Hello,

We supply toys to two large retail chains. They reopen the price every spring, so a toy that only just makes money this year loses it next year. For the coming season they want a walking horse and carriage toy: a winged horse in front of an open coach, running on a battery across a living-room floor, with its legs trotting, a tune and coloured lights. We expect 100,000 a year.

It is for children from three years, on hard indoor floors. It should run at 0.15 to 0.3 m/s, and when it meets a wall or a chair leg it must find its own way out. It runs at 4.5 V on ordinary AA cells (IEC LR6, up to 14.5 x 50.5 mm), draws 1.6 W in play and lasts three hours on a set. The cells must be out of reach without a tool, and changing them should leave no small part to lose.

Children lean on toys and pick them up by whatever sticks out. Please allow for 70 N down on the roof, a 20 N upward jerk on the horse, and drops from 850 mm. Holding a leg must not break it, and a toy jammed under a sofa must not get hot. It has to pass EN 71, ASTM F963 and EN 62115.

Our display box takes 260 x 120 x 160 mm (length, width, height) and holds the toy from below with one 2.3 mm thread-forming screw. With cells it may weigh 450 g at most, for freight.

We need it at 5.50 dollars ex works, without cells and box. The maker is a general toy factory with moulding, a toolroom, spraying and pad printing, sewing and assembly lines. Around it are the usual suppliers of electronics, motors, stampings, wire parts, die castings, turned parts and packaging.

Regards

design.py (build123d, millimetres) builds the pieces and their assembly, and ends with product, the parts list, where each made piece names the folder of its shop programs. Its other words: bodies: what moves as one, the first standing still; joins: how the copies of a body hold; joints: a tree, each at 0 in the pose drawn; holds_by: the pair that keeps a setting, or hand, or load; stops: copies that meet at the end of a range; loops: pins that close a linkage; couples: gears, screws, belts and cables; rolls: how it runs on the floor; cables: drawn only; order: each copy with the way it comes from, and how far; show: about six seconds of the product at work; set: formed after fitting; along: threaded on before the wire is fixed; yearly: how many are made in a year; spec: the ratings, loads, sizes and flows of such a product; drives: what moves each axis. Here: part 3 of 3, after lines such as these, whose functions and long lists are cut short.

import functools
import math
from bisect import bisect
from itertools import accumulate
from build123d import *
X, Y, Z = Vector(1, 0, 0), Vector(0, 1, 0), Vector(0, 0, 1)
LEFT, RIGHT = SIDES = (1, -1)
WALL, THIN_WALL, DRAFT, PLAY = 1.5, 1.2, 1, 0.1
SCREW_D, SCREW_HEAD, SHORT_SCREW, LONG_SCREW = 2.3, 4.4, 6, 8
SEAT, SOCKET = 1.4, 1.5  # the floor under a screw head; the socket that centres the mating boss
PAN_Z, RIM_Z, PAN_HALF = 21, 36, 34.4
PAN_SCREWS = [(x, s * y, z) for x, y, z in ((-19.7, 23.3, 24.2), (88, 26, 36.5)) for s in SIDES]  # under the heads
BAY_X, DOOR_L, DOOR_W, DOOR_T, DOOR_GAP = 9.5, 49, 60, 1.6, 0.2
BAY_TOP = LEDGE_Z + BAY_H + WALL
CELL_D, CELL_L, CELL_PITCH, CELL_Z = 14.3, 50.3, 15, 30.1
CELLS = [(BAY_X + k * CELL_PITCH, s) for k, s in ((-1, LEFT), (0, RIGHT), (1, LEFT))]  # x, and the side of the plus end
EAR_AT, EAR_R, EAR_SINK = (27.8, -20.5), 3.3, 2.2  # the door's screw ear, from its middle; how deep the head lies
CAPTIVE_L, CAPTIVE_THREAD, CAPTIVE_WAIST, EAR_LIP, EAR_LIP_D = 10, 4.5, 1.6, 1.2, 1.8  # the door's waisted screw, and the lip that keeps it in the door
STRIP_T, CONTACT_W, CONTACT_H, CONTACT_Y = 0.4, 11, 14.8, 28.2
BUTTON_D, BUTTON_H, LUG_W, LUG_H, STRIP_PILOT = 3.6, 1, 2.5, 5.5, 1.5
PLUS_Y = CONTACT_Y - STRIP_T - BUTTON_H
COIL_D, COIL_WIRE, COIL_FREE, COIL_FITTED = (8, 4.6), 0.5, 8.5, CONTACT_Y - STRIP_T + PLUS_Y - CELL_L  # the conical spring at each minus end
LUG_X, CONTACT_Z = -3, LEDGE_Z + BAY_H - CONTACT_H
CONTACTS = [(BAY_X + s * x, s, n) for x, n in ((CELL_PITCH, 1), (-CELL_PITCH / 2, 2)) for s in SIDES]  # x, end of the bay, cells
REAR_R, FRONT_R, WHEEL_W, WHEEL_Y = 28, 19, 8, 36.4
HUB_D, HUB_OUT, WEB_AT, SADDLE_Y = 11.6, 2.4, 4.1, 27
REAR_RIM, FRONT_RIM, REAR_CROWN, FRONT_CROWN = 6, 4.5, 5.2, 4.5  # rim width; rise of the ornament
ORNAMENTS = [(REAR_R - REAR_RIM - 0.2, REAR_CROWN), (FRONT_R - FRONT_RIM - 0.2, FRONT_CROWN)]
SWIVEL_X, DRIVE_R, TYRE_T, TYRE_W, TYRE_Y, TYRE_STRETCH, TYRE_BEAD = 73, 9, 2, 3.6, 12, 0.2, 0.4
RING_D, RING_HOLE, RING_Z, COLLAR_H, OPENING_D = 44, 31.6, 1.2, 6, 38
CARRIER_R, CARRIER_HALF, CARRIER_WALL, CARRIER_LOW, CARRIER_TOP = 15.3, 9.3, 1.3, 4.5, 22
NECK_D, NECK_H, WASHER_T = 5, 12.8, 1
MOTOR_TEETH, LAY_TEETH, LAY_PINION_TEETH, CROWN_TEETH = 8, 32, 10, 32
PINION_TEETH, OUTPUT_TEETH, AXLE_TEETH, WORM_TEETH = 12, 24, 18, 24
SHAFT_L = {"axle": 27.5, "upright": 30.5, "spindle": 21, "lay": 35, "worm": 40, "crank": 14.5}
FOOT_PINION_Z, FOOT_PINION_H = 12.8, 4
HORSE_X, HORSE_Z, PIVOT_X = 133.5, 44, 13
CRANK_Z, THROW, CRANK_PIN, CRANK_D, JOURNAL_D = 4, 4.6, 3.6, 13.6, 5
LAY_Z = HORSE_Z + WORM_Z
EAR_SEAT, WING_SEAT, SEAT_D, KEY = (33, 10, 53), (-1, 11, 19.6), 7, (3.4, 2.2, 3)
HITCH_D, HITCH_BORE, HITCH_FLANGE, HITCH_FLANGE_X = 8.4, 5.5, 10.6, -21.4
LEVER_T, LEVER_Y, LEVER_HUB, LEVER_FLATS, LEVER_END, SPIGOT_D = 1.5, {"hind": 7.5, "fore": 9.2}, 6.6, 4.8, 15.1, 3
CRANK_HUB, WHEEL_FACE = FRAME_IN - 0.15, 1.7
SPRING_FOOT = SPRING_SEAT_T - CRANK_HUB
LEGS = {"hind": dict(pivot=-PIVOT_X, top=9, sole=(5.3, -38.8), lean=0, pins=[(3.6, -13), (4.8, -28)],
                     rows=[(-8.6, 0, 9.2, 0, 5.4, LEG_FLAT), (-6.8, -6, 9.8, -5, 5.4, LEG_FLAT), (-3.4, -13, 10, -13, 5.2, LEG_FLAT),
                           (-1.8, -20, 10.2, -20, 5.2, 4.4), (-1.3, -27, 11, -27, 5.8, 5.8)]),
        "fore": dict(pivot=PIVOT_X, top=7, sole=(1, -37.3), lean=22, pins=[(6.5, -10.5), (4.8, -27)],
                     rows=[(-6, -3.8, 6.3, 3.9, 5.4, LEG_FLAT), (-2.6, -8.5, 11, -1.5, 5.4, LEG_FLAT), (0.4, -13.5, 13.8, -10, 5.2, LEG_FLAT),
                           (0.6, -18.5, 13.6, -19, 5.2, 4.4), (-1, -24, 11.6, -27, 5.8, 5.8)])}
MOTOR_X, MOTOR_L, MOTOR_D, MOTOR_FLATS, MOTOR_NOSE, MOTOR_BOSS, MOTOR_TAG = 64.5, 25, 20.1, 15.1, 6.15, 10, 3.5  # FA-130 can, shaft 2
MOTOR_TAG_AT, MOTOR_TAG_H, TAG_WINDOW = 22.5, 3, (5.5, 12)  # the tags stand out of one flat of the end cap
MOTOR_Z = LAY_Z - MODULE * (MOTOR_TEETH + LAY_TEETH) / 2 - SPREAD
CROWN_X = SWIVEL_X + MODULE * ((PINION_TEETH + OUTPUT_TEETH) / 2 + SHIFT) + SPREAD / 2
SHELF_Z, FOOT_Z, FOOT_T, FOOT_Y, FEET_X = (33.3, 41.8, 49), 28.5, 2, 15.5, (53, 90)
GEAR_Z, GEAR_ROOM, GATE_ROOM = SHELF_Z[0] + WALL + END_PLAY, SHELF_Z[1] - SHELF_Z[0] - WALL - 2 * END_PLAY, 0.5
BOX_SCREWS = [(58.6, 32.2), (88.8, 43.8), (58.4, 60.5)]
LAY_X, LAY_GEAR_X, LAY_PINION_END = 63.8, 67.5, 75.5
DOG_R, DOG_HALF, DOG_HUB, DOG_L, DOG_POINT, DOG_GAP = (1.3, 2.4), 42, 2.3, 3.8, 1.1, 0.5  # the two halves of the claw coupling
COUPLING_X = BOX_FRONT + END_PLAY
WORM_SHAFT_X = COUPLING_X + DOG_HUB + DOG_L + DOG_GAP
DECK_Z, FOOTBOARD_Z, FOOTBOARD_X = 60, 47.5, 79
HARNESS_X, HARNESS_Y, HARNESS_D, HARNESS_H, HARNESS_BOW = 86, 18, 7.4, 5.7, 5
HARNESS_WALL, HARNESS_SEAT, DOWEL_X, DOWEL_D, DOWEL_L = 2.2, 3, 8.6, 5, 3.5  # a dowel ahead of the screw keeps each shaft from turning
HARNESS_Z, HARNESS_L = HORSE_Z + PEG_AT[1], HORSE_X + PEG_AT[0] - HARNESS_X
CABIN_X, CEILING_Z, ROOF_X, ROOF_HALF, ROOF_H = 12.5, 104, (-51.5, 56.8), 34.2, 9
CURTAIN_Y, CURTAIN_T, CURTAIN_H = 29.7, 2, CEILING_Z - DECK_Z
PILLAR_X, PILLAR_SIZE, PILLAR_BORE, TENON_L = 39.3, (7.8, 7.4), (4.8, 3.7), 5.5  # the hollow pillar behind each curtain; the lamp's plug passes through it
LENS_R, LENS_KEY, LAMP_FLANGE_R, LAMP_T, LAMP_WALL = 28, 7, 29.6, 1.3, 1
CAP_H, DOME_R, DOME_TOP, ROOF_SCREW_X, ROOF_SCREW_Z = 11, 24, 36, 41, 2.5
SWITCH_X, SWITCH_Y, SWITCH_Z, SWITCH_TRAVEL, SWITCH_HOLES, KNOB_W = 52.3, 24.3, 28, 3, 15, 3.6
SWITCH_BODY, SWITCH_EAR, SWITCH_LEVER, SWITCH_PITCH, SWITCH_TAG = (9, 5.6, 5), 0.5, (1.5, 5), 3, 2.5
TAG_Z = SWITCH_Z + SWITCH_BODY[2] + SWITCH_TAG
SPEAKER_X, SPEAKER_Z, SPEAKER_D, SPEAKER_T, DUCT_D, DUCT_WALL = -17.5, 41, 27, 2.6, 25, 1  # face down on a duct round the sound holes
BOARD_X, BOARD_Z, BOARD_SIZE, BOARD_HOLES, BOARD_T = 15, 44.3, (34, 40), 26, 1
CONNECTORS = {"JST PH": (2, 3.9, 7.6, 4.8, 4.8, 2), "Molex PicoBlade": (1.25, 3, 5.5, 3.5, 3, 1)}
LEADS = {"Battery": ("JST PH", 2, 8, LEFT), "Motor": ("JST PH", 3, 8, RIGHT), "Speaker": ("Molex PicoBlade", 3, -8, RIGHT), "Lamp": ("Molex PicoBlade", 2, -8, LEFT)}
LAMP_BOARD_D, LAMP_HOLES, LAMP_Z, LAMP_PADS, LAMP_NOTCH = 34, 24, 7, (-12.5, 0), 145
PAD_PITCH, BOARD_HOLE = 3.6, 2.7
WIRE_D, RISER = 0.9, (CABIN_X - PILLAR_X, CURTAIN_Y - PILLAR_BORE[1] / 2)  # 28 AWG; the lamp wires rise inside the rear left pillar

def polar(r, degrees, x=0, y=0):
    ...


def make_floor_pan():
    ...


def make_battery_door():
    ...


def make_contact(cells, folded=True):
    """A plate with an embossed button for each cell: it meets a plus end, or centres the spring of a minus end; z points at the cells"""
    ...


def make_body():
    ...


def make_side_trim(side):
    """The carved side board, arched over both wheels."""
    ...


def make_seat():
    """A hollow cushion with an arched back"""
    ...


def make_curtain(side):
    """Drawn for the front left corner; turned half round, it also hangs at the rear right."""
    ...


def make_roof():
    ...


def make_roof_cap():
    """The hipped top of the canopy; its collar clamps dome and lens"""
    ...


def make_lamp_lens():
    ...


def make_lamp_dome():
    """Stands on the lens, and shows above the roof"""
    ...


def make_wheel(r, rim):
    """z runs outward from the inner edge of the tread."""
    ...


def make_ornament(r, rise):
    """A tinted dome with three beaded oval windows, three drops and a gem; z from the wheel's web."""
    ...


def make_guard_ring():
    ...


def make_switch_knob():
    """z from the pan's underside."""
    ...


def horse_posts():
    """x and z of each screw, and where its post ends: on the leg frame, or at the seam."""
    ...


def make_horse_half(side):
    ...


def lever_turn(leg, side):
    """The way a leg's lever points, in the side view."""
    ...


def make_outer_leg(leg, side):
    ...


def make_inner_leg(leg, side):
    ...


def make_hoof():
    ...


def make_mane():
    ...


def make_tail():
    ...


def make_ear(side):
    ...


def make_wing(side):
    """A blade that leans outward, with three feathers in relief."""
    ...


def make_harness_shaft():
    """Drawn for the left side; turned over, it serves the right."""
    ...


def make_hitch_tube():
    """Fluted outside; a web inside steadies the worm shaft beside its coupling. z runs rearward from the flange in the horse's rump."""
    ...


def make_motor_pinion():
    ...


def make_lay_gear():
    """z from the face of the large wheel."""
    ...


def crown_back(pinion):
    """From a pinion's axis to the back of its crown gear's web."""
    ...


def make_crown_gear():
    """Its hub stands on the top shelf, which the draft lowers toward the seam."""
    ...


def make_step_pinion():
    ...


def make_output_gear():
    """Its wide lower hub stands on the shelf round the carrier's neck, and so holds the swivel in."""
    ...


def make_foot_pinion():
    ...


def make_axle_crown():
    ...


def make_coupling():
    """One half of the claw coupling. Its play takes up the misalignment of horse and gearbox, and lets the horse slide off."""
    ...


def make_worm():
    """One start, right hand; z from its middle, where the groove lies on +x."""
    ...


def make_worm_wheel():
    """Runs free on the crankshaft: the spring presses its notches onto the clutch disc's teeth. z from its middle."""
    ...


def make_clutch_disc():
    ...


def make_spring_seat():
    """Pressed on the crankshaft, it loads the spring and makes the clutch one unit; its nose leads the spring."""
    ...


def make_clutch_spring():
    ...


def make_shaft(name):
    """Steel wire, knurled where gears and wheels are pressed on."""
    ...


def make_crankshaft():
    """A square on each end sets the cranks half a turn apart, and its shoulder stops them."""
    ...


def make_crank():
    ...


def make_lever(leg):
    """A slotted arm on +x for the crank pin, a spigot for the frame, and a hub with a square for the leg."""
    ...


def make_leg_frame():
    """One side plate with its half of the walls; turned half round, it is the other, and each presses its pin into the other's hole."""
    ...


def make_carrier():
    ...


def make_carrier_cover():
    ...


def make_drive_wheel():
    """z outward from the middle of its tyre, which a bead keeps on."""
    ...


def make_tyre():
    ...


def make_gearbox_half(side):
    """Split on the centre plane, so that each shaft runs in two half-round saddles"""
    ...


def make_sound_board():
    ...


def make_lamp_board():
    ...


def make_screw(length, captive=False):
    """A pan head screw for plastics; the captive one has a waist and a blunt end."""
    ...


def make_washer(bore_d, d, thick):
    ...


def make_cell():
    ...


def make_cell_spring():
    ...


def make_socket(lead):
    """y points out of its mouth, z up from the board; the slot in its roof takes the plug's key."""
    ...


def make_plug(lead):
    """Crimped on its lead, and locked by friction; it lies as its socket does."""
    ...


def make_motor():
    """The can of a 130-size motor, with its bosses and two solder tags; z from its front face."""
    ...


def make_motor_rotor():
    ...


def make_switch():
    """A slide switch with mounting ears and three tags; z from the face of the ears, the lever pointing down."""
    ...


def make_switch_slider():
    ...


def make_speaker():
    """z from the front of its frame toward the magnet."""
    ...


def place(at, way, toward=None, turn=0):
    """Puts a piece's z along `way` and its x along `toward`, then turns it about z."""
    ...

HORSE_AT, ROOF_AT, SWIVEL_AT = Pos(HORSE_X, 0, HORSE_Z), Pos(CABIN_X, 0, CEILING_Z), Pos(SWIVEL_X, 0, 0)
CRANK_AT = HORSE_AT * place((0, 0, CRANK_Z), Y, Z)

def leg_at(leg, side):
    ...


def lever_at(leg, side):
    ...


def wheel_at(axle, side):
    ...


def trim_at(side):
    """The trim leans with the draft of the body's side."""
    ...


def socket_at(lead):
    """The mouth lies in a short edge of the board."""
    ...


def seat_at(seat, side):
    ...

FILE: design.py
if __name__ == "__main__":
    short, long, coupling, cell_spring = make_screw(SHORT_SCREW), make_screw(LONG_SCREW), make_coupling(), make_cell_spring()
    wheels = [make_wheel(REAR_R, REAR_RIM), make_wheel(FRONT_R, FRONT_RIM)]
    ornaments = [make_ornament(*ORNAMENTS[0]), make_ornament(*ORNAMENTS[1])]
    curtains, contacts, levers = {s: make_curtain(s) for s in SIDES}, {n: make_contact(n) for n in (1, 2)}, {leg: make_lever(leg) for leg in LEGS}
    hoof, harness, frame, crank, cell, drive_wheel, tyre = make_hoof(), make_harness_shaft(), make_leg_frame(), make_crank(), make_cell(), make_drive_wheel(), make_tyre()
    assembly = Compound(children=[
        make_floor_pan(),  # Floor pan-1
        Pos(BAY_X, 0, PAN_Z) * make_battery_door(),  # Battery door-1
        place((BAY_X + EAR_AT[0], EAR_AT[1], PAN_Z + EAR_SINK), -Z) * make_screw(CAPTIVE_L, captive=True),  # Door screw-1
        *[place((x, s * CONTACT_Y, CONTACT_Z), -Y * s, X * s) * contacts[n] for x, s, n in CONTACTS if n == 1],  # End contact
        *[place((x, s * CONTACT_Y, CONTACT_Z), -Y * s, X * s) * contacts[n] for x, s, n in CONTACTS if n == 2],  # Bridge contact
        *[place((x, -s * (CONTACT_Y - STRIP_T), CELL_Z), Y * s) * cell_spring for x, s in CELLS],  # Cell spring
        *[place((x, s * (PLUS_Y - CELL_L), CELL_Z), Y * s) * cell for x, s in CELLS],  # Cell
        Pos(SWITCH_X, SWITCH_Y, SWITCH_Z) * make_switch(),  # Slide switch-1
        Pos(SWITCH_X - SWITCH_TRAVEL / 2, SWITCH_Y, SWITCH_Z) * make_switch_slider(),  # Switch slider-1
        Pos(SWITCH_X - SWITCH_TRAVEL / 2, SWITCH_Y, PAN_Z) * make_switch_knob(),  # Switch knob-1
        *[Pos(SWITCH_X + s * SWITCH_HOLES / 2, SWITCH_Y, SWITCH_Z + SWITCH_EAR) * short for s in SIDES],  # Switch screw
        place((SPEAKER_X, 0, SPEAKER_Z), Z, -Y) * make_speaker(),  # Speaker-1
        Pos(BOARD_X, 0, BOARD_Z) * make_sound_board(),  # Sound board-1
        socket_at("Battery") * make_socket("Battery"),  # Battery socket-1
        socket_at("Battery") * make_plug("Battery"),  # Battery plug-1
        socket_at("Motor") * make_socket("Motor"),  # Motor socket-1
        socket_at("Motor") * make_plug("Motor"),  # Motor plug-1
        socket_at("Speaker") * make_socket("Speaker"),  # Speaker socket-1
        socket_at("Speaker") * make_plug("Speaker"),  # Speaker plug-1
        socket_at("Lamp") * make_socket("Lamp"),  # Lamp socket-1
        socket_at("Lamp") * make_plug("Lamp"),  # Lamp plug-1
        *[Pos(BOARD_X + s * BOARD_HOLES / 2, 0, BOARD_Z + BOARD_T) * short for s in SIDES],  # Board screw
        Pos(SWIVEL_X, 0, RING_Z) * make_guard_ring(),  # Guard ring-1
        make_body(),  # Body-1
        *[place(at, -Z) * long for at in PAN_SCREWS],  # Pan screw
        trim_at(LEFT) * make_side_trim(LEFT),  # Left side trim-1
        trim_at(RIGHT) * make_side_trim(RIGHT),  # Right side trim-1
        Pos(0, 0, DECK_Z) * make_seat(),  # Seat-1
        *[Pos(CABIN_X, 0, DECK_Z) * Rot(0, 0, turn) * Pos(0, CURTAIN_Y, 0) * curtains[LEFT] for turn in (0, 180)],  # Left-hand curtain
        *[Pos(CABIN_X, 0, DECK_Z) * Rot(0, 0, turn) * Pos(0, -CURTAIN_Y, 0) * curtains[RIGHT] for turn in (0, 180)],  # Right-hand curtain
        ROOF_AT * make_roof(),  # Roof-1
        ROOF_AT * make_roof_cap(),  # Roof cap-1
        *[ROOF_AT * place((s * ROOF_SCREW_X, 0, ROOF_SCREW_Z), -Z) * long for s in SIDES],  # Roof screw
        ROOF_AT * make_lamp_lens(),  # Lamp lens-1
        ROOF_AT * make_lamp_dome(),  # Lamp dome-1
        ROOF_AT * Pos(0, 0, LAMP_Z) * make_lamp_board(),  # Lamp board-1
        *[ROOF_AT * Pos(0, s * LAMP_HOLES / 2, LAMP_Z + BOARD_T) * short for s in SIDES],  # Lamp screw
        *[wheel_at(0, s) * wheels[0] for s in SIDES],  # Rear wheel
        *[wheel_at(1, s) * wheels[1] for s in SIDES],  # Front wheel
        *[wheel_at(0, s) * Pos(0, 0, WEB_AT + WALL) * ornaments[0] for s in SIDES],  # Rear wheel ornament
        *[wheel_at(1, s) * Pos(0, 0, WEB_AT + WALL) * ornaments[1] for s in SIDES],  # Front wheel ornament
        make_gearbox_half(LEFT),  # Left gearbox half-1
        make_gearbox_half(RIGHT),  # Right gearbox half-1
        *[place((x, -SOCKET - SEAT, z), -Y) * long for x, z in BOX_SCREWS],  # Gearbox screw
        *[Pos(x, s * FOOT_Y, FOOT_Z + FOOT_T) * long for x in FEET_X for s in SIDES],  # Foot screw
        place((MOTOR_X, 0, MOTOR_Z), X, Z) * make_motor(),  # Motor-1
        place((MOTOR_X, 0, MOTOR_Z), X, Z) * make_motor_rotor(),  # Motor rotor-1
        place((LAY_GEAR_X - 0.8, 0, MOTOR_Z), X, Z, 180 / MOTOR_TEETH) * make_motor_pinion(),  # Motor pinion-1
        place((LAY_X, 0, LAY_Z), X) * make_shaft("lay"),  # Lay shaft-1
        place((LAY_GEAR_X, 0, LAY_Z), X, -Z) * make_lay_gear(),  # Lay gear-1
        Pos(CROWN_X, 0, SHELF_Z[0]) * make_shaft("spindle"),  # Crown spindle-1
        place((CROWN_X, 0, LAY_Z - crown_back(LAY_PINION_TEETH)), Z, -X) * make_crown_gear(),  # Crown gear-1
        place((CROWN_X, 0, GEAR_Z), Z, -X) * make_step_pinion(),  # Step pinion-1
        SWIVEL_AT * Pos(0, 0, FOOT_PINION_Z) * make_shaft("upright"),  # Upright shaft-1
        SWIVEL_AT * place((0, 0, GEAR_Z), Z, X, 180 / OUTPUT_TEETH) * make_output_gear(),  # Output gear-1
        SWIVEL_AT * place((0, 0, FOOT_PINION_Z), Z, Y) * make_foot_pinion(),  # Foot pinion-1
        SWIVEL_AT * make_carrier(),  # Carrier-1
        SWIVEL_AT * make_carrier_cover(),  # Carrier cover-1
        SWIVEL_AT * Pos(0, 0, CARRIER_TOP) * make_washer(NECK_D + 0.3, 10, WASHER_T),  # Thrust washer-1
        SWIVEL_AT * place((0, -SHAFT_L["axle"] / 2, DRIVE_R), Y) * make_shaft("axle"),  # Drive axle-1
        SWIVEL_AT * place((0, crown_back(PINION_TEETH), DRIVE_R), -Y, Z) * make_axle_crown(),  # Axle crown gear-1
        *[SWIVEL_AT * place((0, s * TYRE_Y, DRIVE_R), Y * s) * drive_wheel for s in SIDES],  # Drive wheel
        *[SWIVEL_AT * place((0, s * TYRE_Y, DRIVE_R), Y * s) * tyre for s in SIDES],  # Tyre
        place((COUPLING_X, 0, LAY_Z), X, Z) * coupling,  # Coupling-1
        place((WORM_SHAFT_X + DOG_HUB, 0, LAY_Z), -X, Y) * coupling,  # Coupling-2
        place((WORM_SHAFT_X, 0, LAY_Z), X) * make_shaft("worm"),  # Worm shaft-1
        place((HORSE_X, 0, LAY_Z), X, -Z) * make_worm(),  # Worm-1
        place((HORSE_X + HITCH_FLANGE_X, 0, LAY_Z), -X) * make_hitch_tube(),  # Hitch tube-1
        *[Pos(HARNESS_X, s * HARNESS_Y, HARNESS_Z) * Rot(90 - 90 * s, 0, 0) * harness for s in SIDES],  # Harness shaft
        *[place((HARNESS_X, s * (HARNESS_Y + HARNESS_SEAT), HARNESS_Z), Y * s) * long for s in SIDES],  # Harness screw
        HORSE_AT * make_horse_half(LEFT),  # Left horse half-1
        HORSE_AT * make_horse_half(RIGHT),  # Right horse half-1
        *[HORSE_AT * place((x, -end - SOCKET - SEAT, z), -Y) * long for x, z, end in horse_posts()],  # Horse screw
        HORSE_AT * make_mane(),  # Mane-1
        HORSE_AT * make_tail(),  # Tail-1
        seat_at(EAR_SEAT, LEFT) * make_ear(LEFT),  # Left ear-1
        seat_at(EAR_SEAT, RIGHT) * make_ear(RIGHT),  # Right ear-1
        seat_at(WING_SEAT, LEFT) * make_wing(LEFT),  # Left wing-1
        seat_at(WING_SEAT, RIGHT) * make_wing(RIGHT),  # Right wing-1
        *[HORSE_AT * Rot(0, 0, turn) * frame for turn in (0, 180)],  # Leg frame
        CRANK_AT * Pos(0, 0, -SHAFT_L["crank"] / 2) * make_crankshaft(),  # Crankshaft-1
        CRANK_AT * make_worm_wheel(),  # Worm wheel-1
        CRANK_AT * Pos(0, 0, WHEEL_FACE) * make_clutch_disc(),  # Clutch disc-1
        CRANK_AT * Pos(0, 0, SPRING_FOOT) * make_clutch_spring(),  # Clutch spring-1
        CRANK_AT * Pos(0, 0, -CRANK_HUB) * make_spring_seat(),  # Spring seat-1
        *[CRANK_AT * Rot(0, turn, 0) * crank for turn in (0, 180)],  # Crank
        *[lever_at("hind", s) * levers["hind"] for s in SIDES],  # Hind lever
        *[lever_at("fore", s) * levers["fore"] for s in SIDES],  # Fore lever
        leg_at("hind", LEFT) * make_inner_leg("hind", LEFT),  # Left hind leg inner shell-1
        leg_at("hind", LEFT) * make_outer_leg("hind", LEFT),  # Left hind leg outer shell-1
        leg_at("hind", RIGHT) * make_inner_leg("hind", RIGHT),  # Right hind leg inner shell-1
        leg_at("hind", RIGHT) * make_outer_leg("hind", RIGHT),  # Right hind leg outer shell-1
        leg_at("fore", LEFT) * make_inner_leg("fore", LEFT),  # Left fore leg inner shell-1
        leg_at("fore", LEFT) * make_outer_leg("fore", LEFT),  # Left fore leg outer shell-1
        leg_at("fore", RIGHT) * make_inner_leg("fore", RIGHT),  # Right fore leg inner shell-1
        leg_at("fore", RIGHT) * make_outer_leg("fore", RIGHT),  # Right fore leg outer shell-1
        *[lever_at(leg, s) * Pos(0, 0, LEVER_END + SEAT) * short for leg in LEGS for s in SIDES],  # Leg screw
        *[leg_at(leg, s) * Pos(g["sole"][0], 0, g["sole"][1]) * Rot(0, g["lean"], 0) * hoof for leg, g in LEGS.items() for s in SIDES],  # Hoof
    ])

WHITE, BLUE, PINK, YELLOW, BLACK, NATURAL = "#f4f3ee plastic", "#2ba6dc plastic", "#f878ac plastic", "#f2f03a plastic", "#1c1e1e plastic", "#eeeadc plastic"
POM, WIRE, STRIP = "acetal (POM)", "cold-heading steel C10C", "steel DC01"
LEG_NAMES = {(leg, s): f"{word} {leg} leg" for leg in LEGS for s, word in zip(SIDES, ("left", "right"))}
WHEEL_NAMES = {(axle, s): f"{word} {end} wheel" for axle, end in enumerate(("rear", "front")) for s, word in zip(SIDES, ("left", "right"))}

MADE = [
    ("ABS", WHITE, ["Floor pan", "Battery door", "Left horse half", "Right horse half", *(f"{leg.capitalize()} {shell} shell" for leg in LEG_NAMES.values() for shell in ("inner", "outer"))]),
    ("ABS", BLUE, ["Body", "Rear wheel", "Front wheel", "Hoof"]),
    ("ABS", PINK, ["Seat", "Left-hand curtain", "Right-hand curtain", "Roof", "Roof cap", "Harness shaft", "Hitch tube"]),
    ("ABS", YELLOW, ["Left side trim", "Right side trim"]),
    ("ABS", BLACK, ["Guard ring", "Carrier cover"]),
    (POM, BLACK, ["Carrier"]),
    ("PP", BLACK, ["Drive wheel"]),
    ("ABS", NATURAL, ["Left gearbox half", "Right gearbox half"]),
    ("ABS", "#e0401e plastic", ["Switch knob"]),
    ("PVC", YELLOW, ["Mane"]),
    ("PVC", "#f8ee7a plastic", ["Left wing", "Right wing"]),
    ("PVC", PINK, ["Tail", "Left ear", "Right ear"]),
    ("PC", "#9424cc clear plastic", ["Rear wheel ornament", "Front wheel ornament"]),
    ("PC", "#fbe4b4 plastic", ["Lamp lens"]),
    ("PC", "#ffc84a clear plastic", ["Lamp dome"]),
    ("TPE", "black rubber", ["Tyre"]),
    (POM, NATURAL, ["Lay gear", "Output gear", "Step pinion", "Axle crown gear", "Worm", "Coupling", "Clutch disc", "Spring seat", "Crank"]),
    ("PA6", "#d9d2b8 plastic", ["Motor pinion", "Crown gear", "Foot pinion", "Worm wheel", "Leg frame", "Hind lever", "Fore lever"]),
    (WIRE, "nickel", ["Lay shaft", "Crown spindle", "Upright shaft", "Drive axle", "Worm shaft", "Crankshaft"]),
    (STRIP, "nickel", ["End contact", "Bridge contact"]),
    ("stainless steel 304", "stainless steel", ["Clutch spring"]),
    ("FR4", "green", ["Sound board", "Lamp board"]),
]
MOTOR, SWITCH = "brushed DC motor, 130 size, knurled shaft, 4.5 V, 9000 rpm, 1 mN m, 3 mN m at stall", "slide switch with mounting ears, 1 A 30 V"
BOUGHT = {
    **{f"{name} screw": {"bought": f"TAPPING {SCREW_D}x{SHORT_SCREW}"} for name in ("Switch", "Board", "Lamp", "Leg")},
    **{f"{name} screw": {"bought": f"TAPPING {SCREW_D}x{LONG_SCREW}"} for name in ("Pan", "Roof", "Gearbox", "Foot", "Harness", "Horse")},
    "Door screw": {"bought": f"captive pan head screw for plastics, waisted shank, {SCREW_D} x {CAPTIVE_L}", "finish": "zinc steel", "material": "steel", "grams": 0.35,
                   "threads": [{"male": True, "d": SCREW_D, "pitch": -1, "from": [0, 0, CAPTIVE_THREAD - CAPTIVE_L], "to": [0, 0, -CAPTIVE_L]}]},
    "Cell": {"bought": "CELL AA", "grams": 23},
    "Cell spring": {"bought": f"conical battery spring for AA cells, nickel-plated wire {COIL_WIRE}, free length {COIL_FREE}, 1 N/mm", "finish": "nickel", "material": "spring steel", "grams": 0.15},
    **{f"{lead} {part}": {"bought": f"{series} {kind}, {ways} ways", "finish": NATURAL, "material": "PA6", "grams": 0.15}
       for lead, (series, ways, *_) in LEADS.items() for part, kind in (("socket", "side-entry header"), ("plug", "crimp housing"))},
    "Thrust washer": {"bought": "NYLON M5"},
    "Motor": {"bought": MOTOR, "finish": "zinc steel", "material": "steel", "grams": 16},
    "Motor rotor": {"bought": MOTOR, "finish": "steel", "material": "steel", "grams": 0.85},
    "Slide switch": {"bought": SWITCH, "finish": "zinc steel", "material": "steel", "grams": 0.8},
    "Switch slider": {"bought": SWITCH, "finish": "black plastic", "material": POM, "grams": 0.1},
    "Speaker": {"bought": "speaker 27 mm, 8 ohm, 0.25 W", "finish": "zinc steel", "material": "steel", "grams": 5},
}


def copies(name, count):
    return [f"{name}-{k + 1}" for k in range(count)]


def leg_parts(k, leg, side):
    """Lever, inner shell, screw, outer shell and hoof of the k-th leg."""
    name = LEG_NAMES[leg, side].capitalize()
    return [f"{leg.capitalize()} lever-{k % 2 + 1}", f"{name} inner shell-1", f"Leg screw-{k + 1}", f"{name} outer shell-1", f"Hoof-{k + 1}"]


def wheel_parts(axle, side):
    return [f"{('Rear', 'Front')[axle]} wheel{part}-{SIDES.index(side) + 1}" for part in ("", " ornament")]


def hinge(name, at, axis, on="carriage", **more):
    return {"name": name, "type": "hinge", "on": on, "moves": name, "at": list(at), "axis": list(axis), **more}


def put(names, way=None, travel=30, **more):
    return {"put": [names] if isinstance(names, str) else names, **({"from": list(way), "travel": travel} if way else {}), **more}


def group(name, *steps):
    return {"group": name, "steps": list(steps)}


def both_sides(names, travel=30):
    """Puts a left and a right piece on, each from its own side."""
    return [put(name, Y * s, travel) for name, s in zip(names, SIDES)]


LEG_PARTS = {key: leg_parts(k, *key) for k, key in enumerate(LEG_NAMES)}
CURTAINS = copies("Left-hand curtain", 2) + copies("Right-hand curtain", 2)
CONTACT_NAMES = copies("End contact", 2) + copies("Bridge contact", 2)
SPRUNG_CONTACTS = ["End contact-2", "Bridge contact-1", "Bridge contact-2"]  # in the order of their springs
RATIO = LAY_TEETH / MOTOR_TEETH * CROWN_TEETH / LAY_PINION_TEETH * OUTPUT_TEETH / PINION_TEETH * AXLE_TEETH / PINION_TEETH
MOTOR_RPM, MOTOR_NM, STALL_NM, EFFICIENCY = 9000, 0.001, 0.003, 0.55

# Supply: one rail, 4.5 V from three AA cells in series, 0.35 A running and 0.85 A with the 3.3 ohm motor stalled. The slide switch in the plus lead is the only stop.
# Plus: left end contact - switch - J1.1 - reverse diode - 0.75 A resettable fuse against shorts. Minus: right end contact - J1.2. Behind that fuse the tune chip's three
# transistors drive the motor on J2, the speaker on J3 and the three LEDs of the lamp board on J4. The chip pulses the motor at 85% and about 20 kHz, with a freewheel diode across J2, and reads its current within the pulses
# at a 0.22 ohm shunt: after 2 s over 0.45 A it shuts the motor off until the toy is switched off and on. A stall draws 0.54 A even at 1.1 V a cell, and below 0.45 A
# the winding takes 0.7 W at most. The drive's ratings above and below are the motor's on a steady 4.5 V.
# No other sensor; no wire crosses a joint. Each lead ends in a keyed plug of its own size; the lamp's has a loop, so that it is plugged with the coach held clear of the pan.

def wire(colour, *points):
    return {"d": WIRE_D, "finish": f"{colour} plastic", "through": [["carriage", list(at), list(way)] for at, way in points]}


def from_plug(lead, pin):
    """Where the wire of a pin leaves its plug; pin 1 lies on the right, seen from behind the socket."""
    series, ways, _, side = LEADS[lead]
    pitch, _, _, height, _, out = CONNECTORS[series]
    return (socket_at(lead) * Pos(((ways + 1) / 2 - pin) * pitch, out, height / 2)).position, Y * side


def bend_from(lead, pin, way, r=4):
    """The wire leaves its plug and turns a quarter along the board's edge."""
    at, out = from_plug(lead, pin)
    return [(at, out), (at + (out + way) * r, way)]


def lug(side):
    return BAY_X + side * (CELL_PITCH + LUG_X), side * (CONTACT_Y - STRIP_T), CONTACT_Z + CONTACT_H + LUG_H - LUG_W / 2


def lamp_wire(pin, side):
    x, y, z, inward = RISER[0] + side * 0.6, RISER[1], DECK_Z - 9 + side * 0.6, Vector(polar(-1, LAMP_NOTCH))
    loop = [((-7, 20, z), -Y), ((-7, -13, z), -Y), ((-11, -17, z), -X), ((-23, -17, z), -X), ((x, -13, z), Y), ((x, y - 4.5, z - 1), Y)]
    notch = [(*polar(side * 0.6, LAMP_NOTCH - 90, *polar(r, LAMP_NOTCH, CABIN_X)), CEILING_Z + WALL + LAMP_T / 2) for r in (LAMP_FLANGE_R + 1, DOME_R - 1.5)]
    return [*bend_from("Lamp", pin, -X, 4 + side * 0.6), *loop, ((x, y, DECK_Z - TENON_L), Z), ((x, y, CEILING_Z + TENON_L), Z),
            ((x + inward.X * 4.5, y + inward.Y * 4.5, CEILING_Z + TENON_L + 4), inward), *((at, inward) for at in notch),
            ((CABIN_X + LAMP_PADS[0], LAMP_PADS[1] + side * PAD_PITCH / 2, CEILING_Z + LAMP_Z), Z)]


def motor_wire(pin, side):
    x, z = BOARD_X + BOARD_SIZE[0] / 2 + 2.5 + side * 0.6, MOTOR_Z + MOTOR_FLATS / 2 + MOTOR_TAG_H - 0.7
    return [*bend_from("Motor", pin, X, 4.5 - side), ((x, -21, MOTOR_Z + 3), Y), ((x + 1, side * MOTOR_TAG - 5, z), Y), ((MOTOR_X - MOTOR_TAG_AT - 0.2, side * MOTOR_TAG, z), X)]


def speaker_wire(pin, side):
    x, z = SPEAKER_X + side * 2.5, SPEAKER_Z + SPEAKER_T + 1.4
    return [*bend_from("Speaker", pin, -X, 4 - side * 0.6), ((x + 3, -15, z + 3), (-1, 1, 0)), ((x, -9.5, z), (0, 1, -1))]


CABLES = [
    wire("red", (lug(LEFT), Y), ((SWITCH_X - 26, CONTACT_Y + 3, BOARD_Z - 2), X), ((SWITCH_X - 6, SWITCH_Y, TAG_Z + 6), X), ((SWITCH_X, SWITCH_Y, TAG_Z), -Z)),
    wire("red", *bend_from("Battery", 1, X), ((SWITCH_X - 4, SWITCH_Y, TAG_Z + 10), (1, 0, -0.4)), ((SWITCH_X + SWITCH_PITCH, SWITCH_Y, TAG_Z), -Z)),
    wire("black", *bend_from("Battery", 2, -Z, 3.3), ((BOARD_X + 6, BOARD_SIZE[1] / 2 + 1, BAY_TOP + 1.8), -Y), ((BOARD_X - 6, -12, BAY_TOP + 1.8), (-1, -2, 0)), (lug(RIGHT), -Y)),
    wire("black", *motor_wire(1, RIGHT)), wire("red", *motor_wire(3, LEFT)),
    wire("white", *speaker_wire(1, LEFT)), wire("white", *speaker_wire(2, RIGHT)),
    wire("yellow", *lamp_wire(2, LEFT)), wire("blue", *lamp_wire(1, RIGHT)),
]

product = {
    "name": "Walking horse and carriage toy",
    "yearly": 100000,
    "pieces": {**{name: {"folder": name.lower().replace(" ", "_").replace("-", "_"), "material": material, "finish": finish, **({"set": True} if material == STRIP else {})}
                  for material, finish, names in MADE for name in names}, **BOUGHT},
    "bodies": {
        "carriage": ["Floor pan-1"],
        "switch": ["Switch slider-1", "Switch knob-1"],
        **{name: wheel_parts(*key) for key, name in WHEEL_NAMES.items()},
        "swivel": ["Carrier-1", "Carrier cover-1"],
        "drive wheels": ["Drive axle-1", "Axle crown gear-1", *copies("Drive wheel", 2), *copies("Tyre", 2)],
        "upright shaft": ["Upright shaft-1", "Foot pinion-1", "Output gear-1"],
        "crown spindle": ["Crown spindle-1", "Step pinion-1", "Crown gear-1"],
        "lay shaft": ["Lay shaft-1", "Lay gear-1", "Coupling-1"],
        "worm shaft": ["Worm shaft-1", "Worm-1", "Coupling-2"],
        "motor": ["Motor rotor-1", "Motor pinion-1"],
        "crankshaft": ["Crankshaft-1", "Worm wheel-1", "Clutch disc-1", "Clutch spring-1", "Spring seat-1", *copies("Crank", 2)],  # above 10 mN m the worm wheel slips on it
        **{name: LEG_PARTS[key] for key, name in LEG_NAMES.items()},
    },
    "joins": [
        ["Guard ring-1", "Floor pan-1", "glue"], ["Speaker-1", "Floor pan-1", "glue"], ["Battery door-1", "Floor pan-1", "snap"], ["Switch knob-1", "Switch slider-1", "press"],
        ["Left side trim-1", "Body-1", "glue"], ["Right side trim-1", "Body-1", "glue"], ["Seat-1", "Body-1", "glue"],
        *[[curtain, other, "glue"] for curtain in CURTAINS for other in ("Body-1", "Roof-1")],
        *[[contact, "Floor pan-1", "stake"] for contact in CONTACT_NAMES],
        *[[spring, contact, "solder"] for spring, contact in zip(copies("Cell spring", 3), SPRUNG_CONTACTS)],
        *[join for lead in LEADS for join in ([f"{lead} socket-1", "Sound board-1", "solder"], [f"{lead} plug-1", f"{lead} socket-1", "press"])],
        *[[*wheel_parts(*key)[::-1], "snap"] for key in WHEEL_NAMES], *[[wheel_parts(*key)[0], "Floor pan-1", "snap"] for key in WHEEL_NAMES],
        ["Carrier cover-1", "Carrier-1", "snap"], ["Motor pinion-1", "Motor rotor-1", "press"], ["Leg frame-2", "Leg frame-1", "press"],
        *[[gear, shaft, "press"] for shaft, gears in {
            "Drive axle-1": ["Axle crown gear-1", *copies("Drive wheel", 2)], "Upright shaft-1": ["Foot pinion-1", "Output gear-1"], "Crown spindle-1": ["Step pinion-1", "Crown gear-1"],
            "Lay shaft-1": ["Lay gear-1", "Coupling-1"], "Worm shaft-1": ["Coupling-2", "Worm-1"], "Crankshaft-1": ["Clutch disc-1", "Spring seat-1", *copies("Crank", 2)]}.items() for gear in gears],
        *[[f"Tyre-{k}", f"Drive wheel-{k}", "press"] for k in (1, 2)],
        *[[f"Harness shaft-{k}", f"{side} horse half-1", "press"] for k, side in ((1, "Left"), (2, "Right"))],
        *[[f"{side} {part}-1", f"{side} horse half-1", "glue"] for side in ("Left", "Right") for part in ("ear", "wing")],
        *[join for _, inner, _, outer, hoof in LEG_PARTS.values() for join in ([outer, inner, "glue"], [hoof, inner, "glue"], [hoof, outer, "glue"])],
    ],
    "joints": [
        {"name": "switch", "type": "slide", "on": "carriage", "moves": "switch", "at": [SWITCH_X, SWITCH_Y, SWITCH_Z], "axis": [1, 0, 0], "range": [0, SWITCH_TRAVEL],
         "holds_by": ["Switch slider-1", "Slide switch-1"]},
        *[hinge(name, wheel_at(*key).position, Y) for key, name in WHEEL_NAMES.items()],
        hinge("swivel", (SWIVEL_X, 0, CARRIER_TOP), Z),
        hinge("drive wheels", (SWIVEL_X, 0, DRIVE_R), Y, "swivel"),
        hinge("upright shaft", (SWIVEL_X, 0, GEAR_Z), Z),
        hinge("crown spindle", (CROWN_X, 0, GEAR_Z), Z),
        hinge("lay shaft", (LAY_GEAR_X, 0, LAY_Z), X),
        hinge("worm shaft", (HORSE_X, 0, LAY_Z), X),
        hinge("motor", (MOTOR_X, 0, MOTOR_Z), X),
        hinge("crankshaft", CRANK_AT.position, Y),
        *[hinge(name, leg_at(*key).position, Y) for key, name in LEG_NAMES.items()],
    ],
    "stops": [{"joint": "switch", "at": at, "between": ["Switch slider-1", "Slide switch-1"]} for at in (0, SWITCH_TRAVEL)],
    "couples": [
        # Power runs from the motor to the wheels, and the first pair is a differential: the upright shaft turns by the swivel's angle too
        {"follows": "upright shaft", "drive": "drive wheels", "ratio": -AXLE_TEETH / PINION_TEETH, "between": ["Foot pinion-1", "Axle crown gear-1"]},
        {"follows": "crown spindle", "drive": "upright shaft", "ratio": -OUTPUT_TEETH / PINION_TEETH, "between": ["Step pinion-1", "Output gear-1"]},
        {"follows": "lay shaft", "drive": "crown spindle", "ratio": -CROWN_TEETH / LAY_PINION_TEETH, "between": ["Lay gear-1", "Crown gear-1"]},
        {"follows": "motor", "drive": "lay shaft", "ratio": -LAY_TEETH / MOTOR_TEETH, "between": ["Motor pinion-1", "Lay gear-1"]},
        {"follows": "worm shaft", "drive": "lay shaft", "ratio": 1, "between": ["Coupling-2", "Coupling-1"]},
        {"follows": "crankshaft", "drive": "worm shaft", "ratio": -1 / WORM_TEETH, "between": ["Worm wheel-1", "Worm-1"]},
    ],
    "loops": [{"between": [name, "crankshaft"], "type": "slot", "at": [HORSE_X, s * LEVER_Y[leg], HORSE_Z + CRANK_Z + s * THROW], "axis": [0, 1, 0],
               "along": list(lever_at(leg, s).x_axis.direction)} for (leg, s), name in LEG_NAMES.items()],
    "drives": [{"joint": "drive wheels", "by": ["Motor-1", "Motor rotor-1"], "rated": round(MOTOR_NM * RATIO * EFFICIENCY, 3), "peak": round(STALL_NM * RATIO * EFFICIENCY, 3),
                "speed": round(6 * MOTOR_RPM / RATIO), "brake": False}],
    "rolls": {"along": [1, 0, 0], "driven_by": "drive wheels",
              "wheels": [["drive wheels", "Tyre-1", "Tyre-2"], *([WHEEL_NAMES[0, s], wheel_parts(0, s)[0]] for s in SIDES)]},
    "cables": CABLES,
    "order": [
        # The swivel, and the gearbox round it. Gears are pressed on flush with a shaft's end, or to the depth stop of the press's nest.
        group("upright", put("Upright shaft-1"), put("Foot pinion-1", -Z)),
        group("axle", put("Drive axle-1"), put("Axle crown gear-1", Y), *both_sides(copies("Drive wheel", 2)), *both_sides(copies("Tyre", 2))),
        # The output gear is pressed on while the carrier is open, and an anvil backs the upright shaft's foot
        group("swivel", put("Carrier-1"), put("@upright", -Z, 40), put("Thrust washer-1", Z), put("Output gear-1", Z), put("@axle", -Z), put("Carrier cover-1", -Z)),
        group("spindle", put("Crown spindle-1"), put("Step pinion-1", -Z), put("Crown gear-1", Z)),
        group("lay", put("Lay shaft-1"), put("Lay gear-1", -X), put("Coupling-1", X)),
        group("motor", put(["Motor-1", "Motor rotor-1"]), put("Motor pinion-1", X)),
        group("gearbox", put("Left gearbox half-1"), *(put(name, -Y, 40) for name in ("@spindle", "@swivel", "@motor", "@lay", "Right gearbox half-1")), put(copies("Gearbox screw", 3), -Y)),
        # The canopy
        group("lamp", put("Lamp lens-1"), put("Lamp board-1", Z), put(copies("Lamp screw", 2), Z)),
        group("canopy", put("Roof-1"), put("@lamp", Z), put("Lamp dome-1", Z), put("Roof cap-1", Z, 50), put(copies("Roof screw", 2), -Z)),
        group("coach", put("Body-1"), put("Seat-1", Z), put(CURTAINS, Z), put("@canopy", Z)),  # the lamp's plug is dropped through its pillar
        # The horse
        group("worm", put("Worm shaft-1"), put("Worm-1", X), put("Hitch tube-1", -X, 40), put("Coupling-2", -X)),
        group("clutch", put("Crankshaft-1"), put("Clutch disc-1", Y), *(put(name, -Y) for name in ("Worm wheel-1", "Clutch spring-1", "Spring seat-1"))),
        group("leg drive", put("Leg frame-1"), *(put(name, -Y) for name in ("@clutch", "@worm", "Leg frame-2")), *both_sides(copies("Crank", 2))),
        # The left half lies open side up: its levers drop into its holes, the right ones onto the leg drive
        group("horse", put("Left horse half-1"), *(put(name, -Y, 40) for name in ("Fore lever-1", "Hind lever-1", "@leg drive", "Hind lever-2", "Fore lever-2")),
              put(["Mane-1", "Tail-1"], -Y), put("Right horse half-1", -Y, 40), put(copies("Horse screw", 3), -Y),
              *(put(part, Y * s) for (_, s), parts in LEG_PARTS.items() for part in parts[1:4]),
              *(put(parts[4], Vector(0, 0, -1).rotate(Axis.Y, LEGS[leg]["lean"] + lever_turn(leg, LEFT) - lever_turn(leg, s)), 15) for (leg, s), parts in LEG_PARTS.items()),
              *both_sides(["Left ear-1", "Right ear-1"]), *both_sides(["Left wing-1", "Right wing-1"])),
        # The carriage
        group("switch", put(["Slide switch-1", "Switch slider-1"]), put("Switch knob-1", -Z)),
        *(group(f"contact {k + 1}", put(contact), put(f"Cell spring-{k + 1}", Y * CELLS[k][1])) for k, contact in enumerate(SPRUNG_CONTACTS)),
        group("board", put("Sound board-1"), put([f"{lead} socket-1" for lead in LEADS], Z)),
        put("Floor pan-1"), *(put(name, -Z) for name in ("End contact-1", "@contact 1", "@contact 2", "@contact 3")),
        put("@switch", Z), put(copies("Switch screw", 2), Z),  # the battery lead is soldered to the switch and both lugs, from above
        put("Speaker-1", Z), put("@board", Z), put(copies("Board screw", 2), Z), put("@gearbox", Z, 60), put(copies("Foot screw", 4), Z),  # speaker and motor come with their leads
        *(put(f"{lead} plug-1", Y * side, 8) for lead, (*_, side) in LEADS.items()),
        put("@coach", Z, 60), put(copies("Pan screw", 4), -Z),
        put("@horse", X, 40), *both_sides(copies("Harness shaft", 2)), *both_sides(copies("Harness screw", 2)), *both_sides(["Left side trim-1", "Right side trim-1"]),
        *(put(part, Y * key[1]) for key in WHEEL_NAMES for part in wheel_parts(*key)),
        put(copies("Cell", 3), -Z),
        put("Battery door-1", turn={"at": [BAY_X - DOOR_L / 2 + DOOR_GAP, 0, PAN_Z], "axis": [0, 1, 0], "angle": 22}, path=[[4, 0, -1.6], [0, 0, -30]]),
        put("Door screw-1", -Z, lead=1, at=[BAY_X + EAR_AT[0], EAR_AT[1], PAN_Z]), put("Guard ring-1", -Z),
    ],
    "show": [{"move": {"switch": SWITCH_TRAVEL}, "seconds": 0.4}, {"light": True, "seconds": 0.2},
             {"move": {"drive wheels": 1800}, "seconds": 2.4, "steady": True}, {"move": {"swivel": 360}, "seconds": 1.2},
             {"move": {"drive wheels": 3600}, "seconds": 2.4, "steady": True}],
    "spec": {"grams": 320, "volts": 4.5, "watts": 1.6, "run_hours": 3, "use": "toy", "drop_mm": 850,
             "loads": [{"on": "Roof cap-1", "newtons": 70, "way": [0, 0, -1]}, {"on": "Left horse half-1", "newtons": 20, "way": [0, 0, 1]}]},  # a child leans on it, or jerks it up by the horse
}
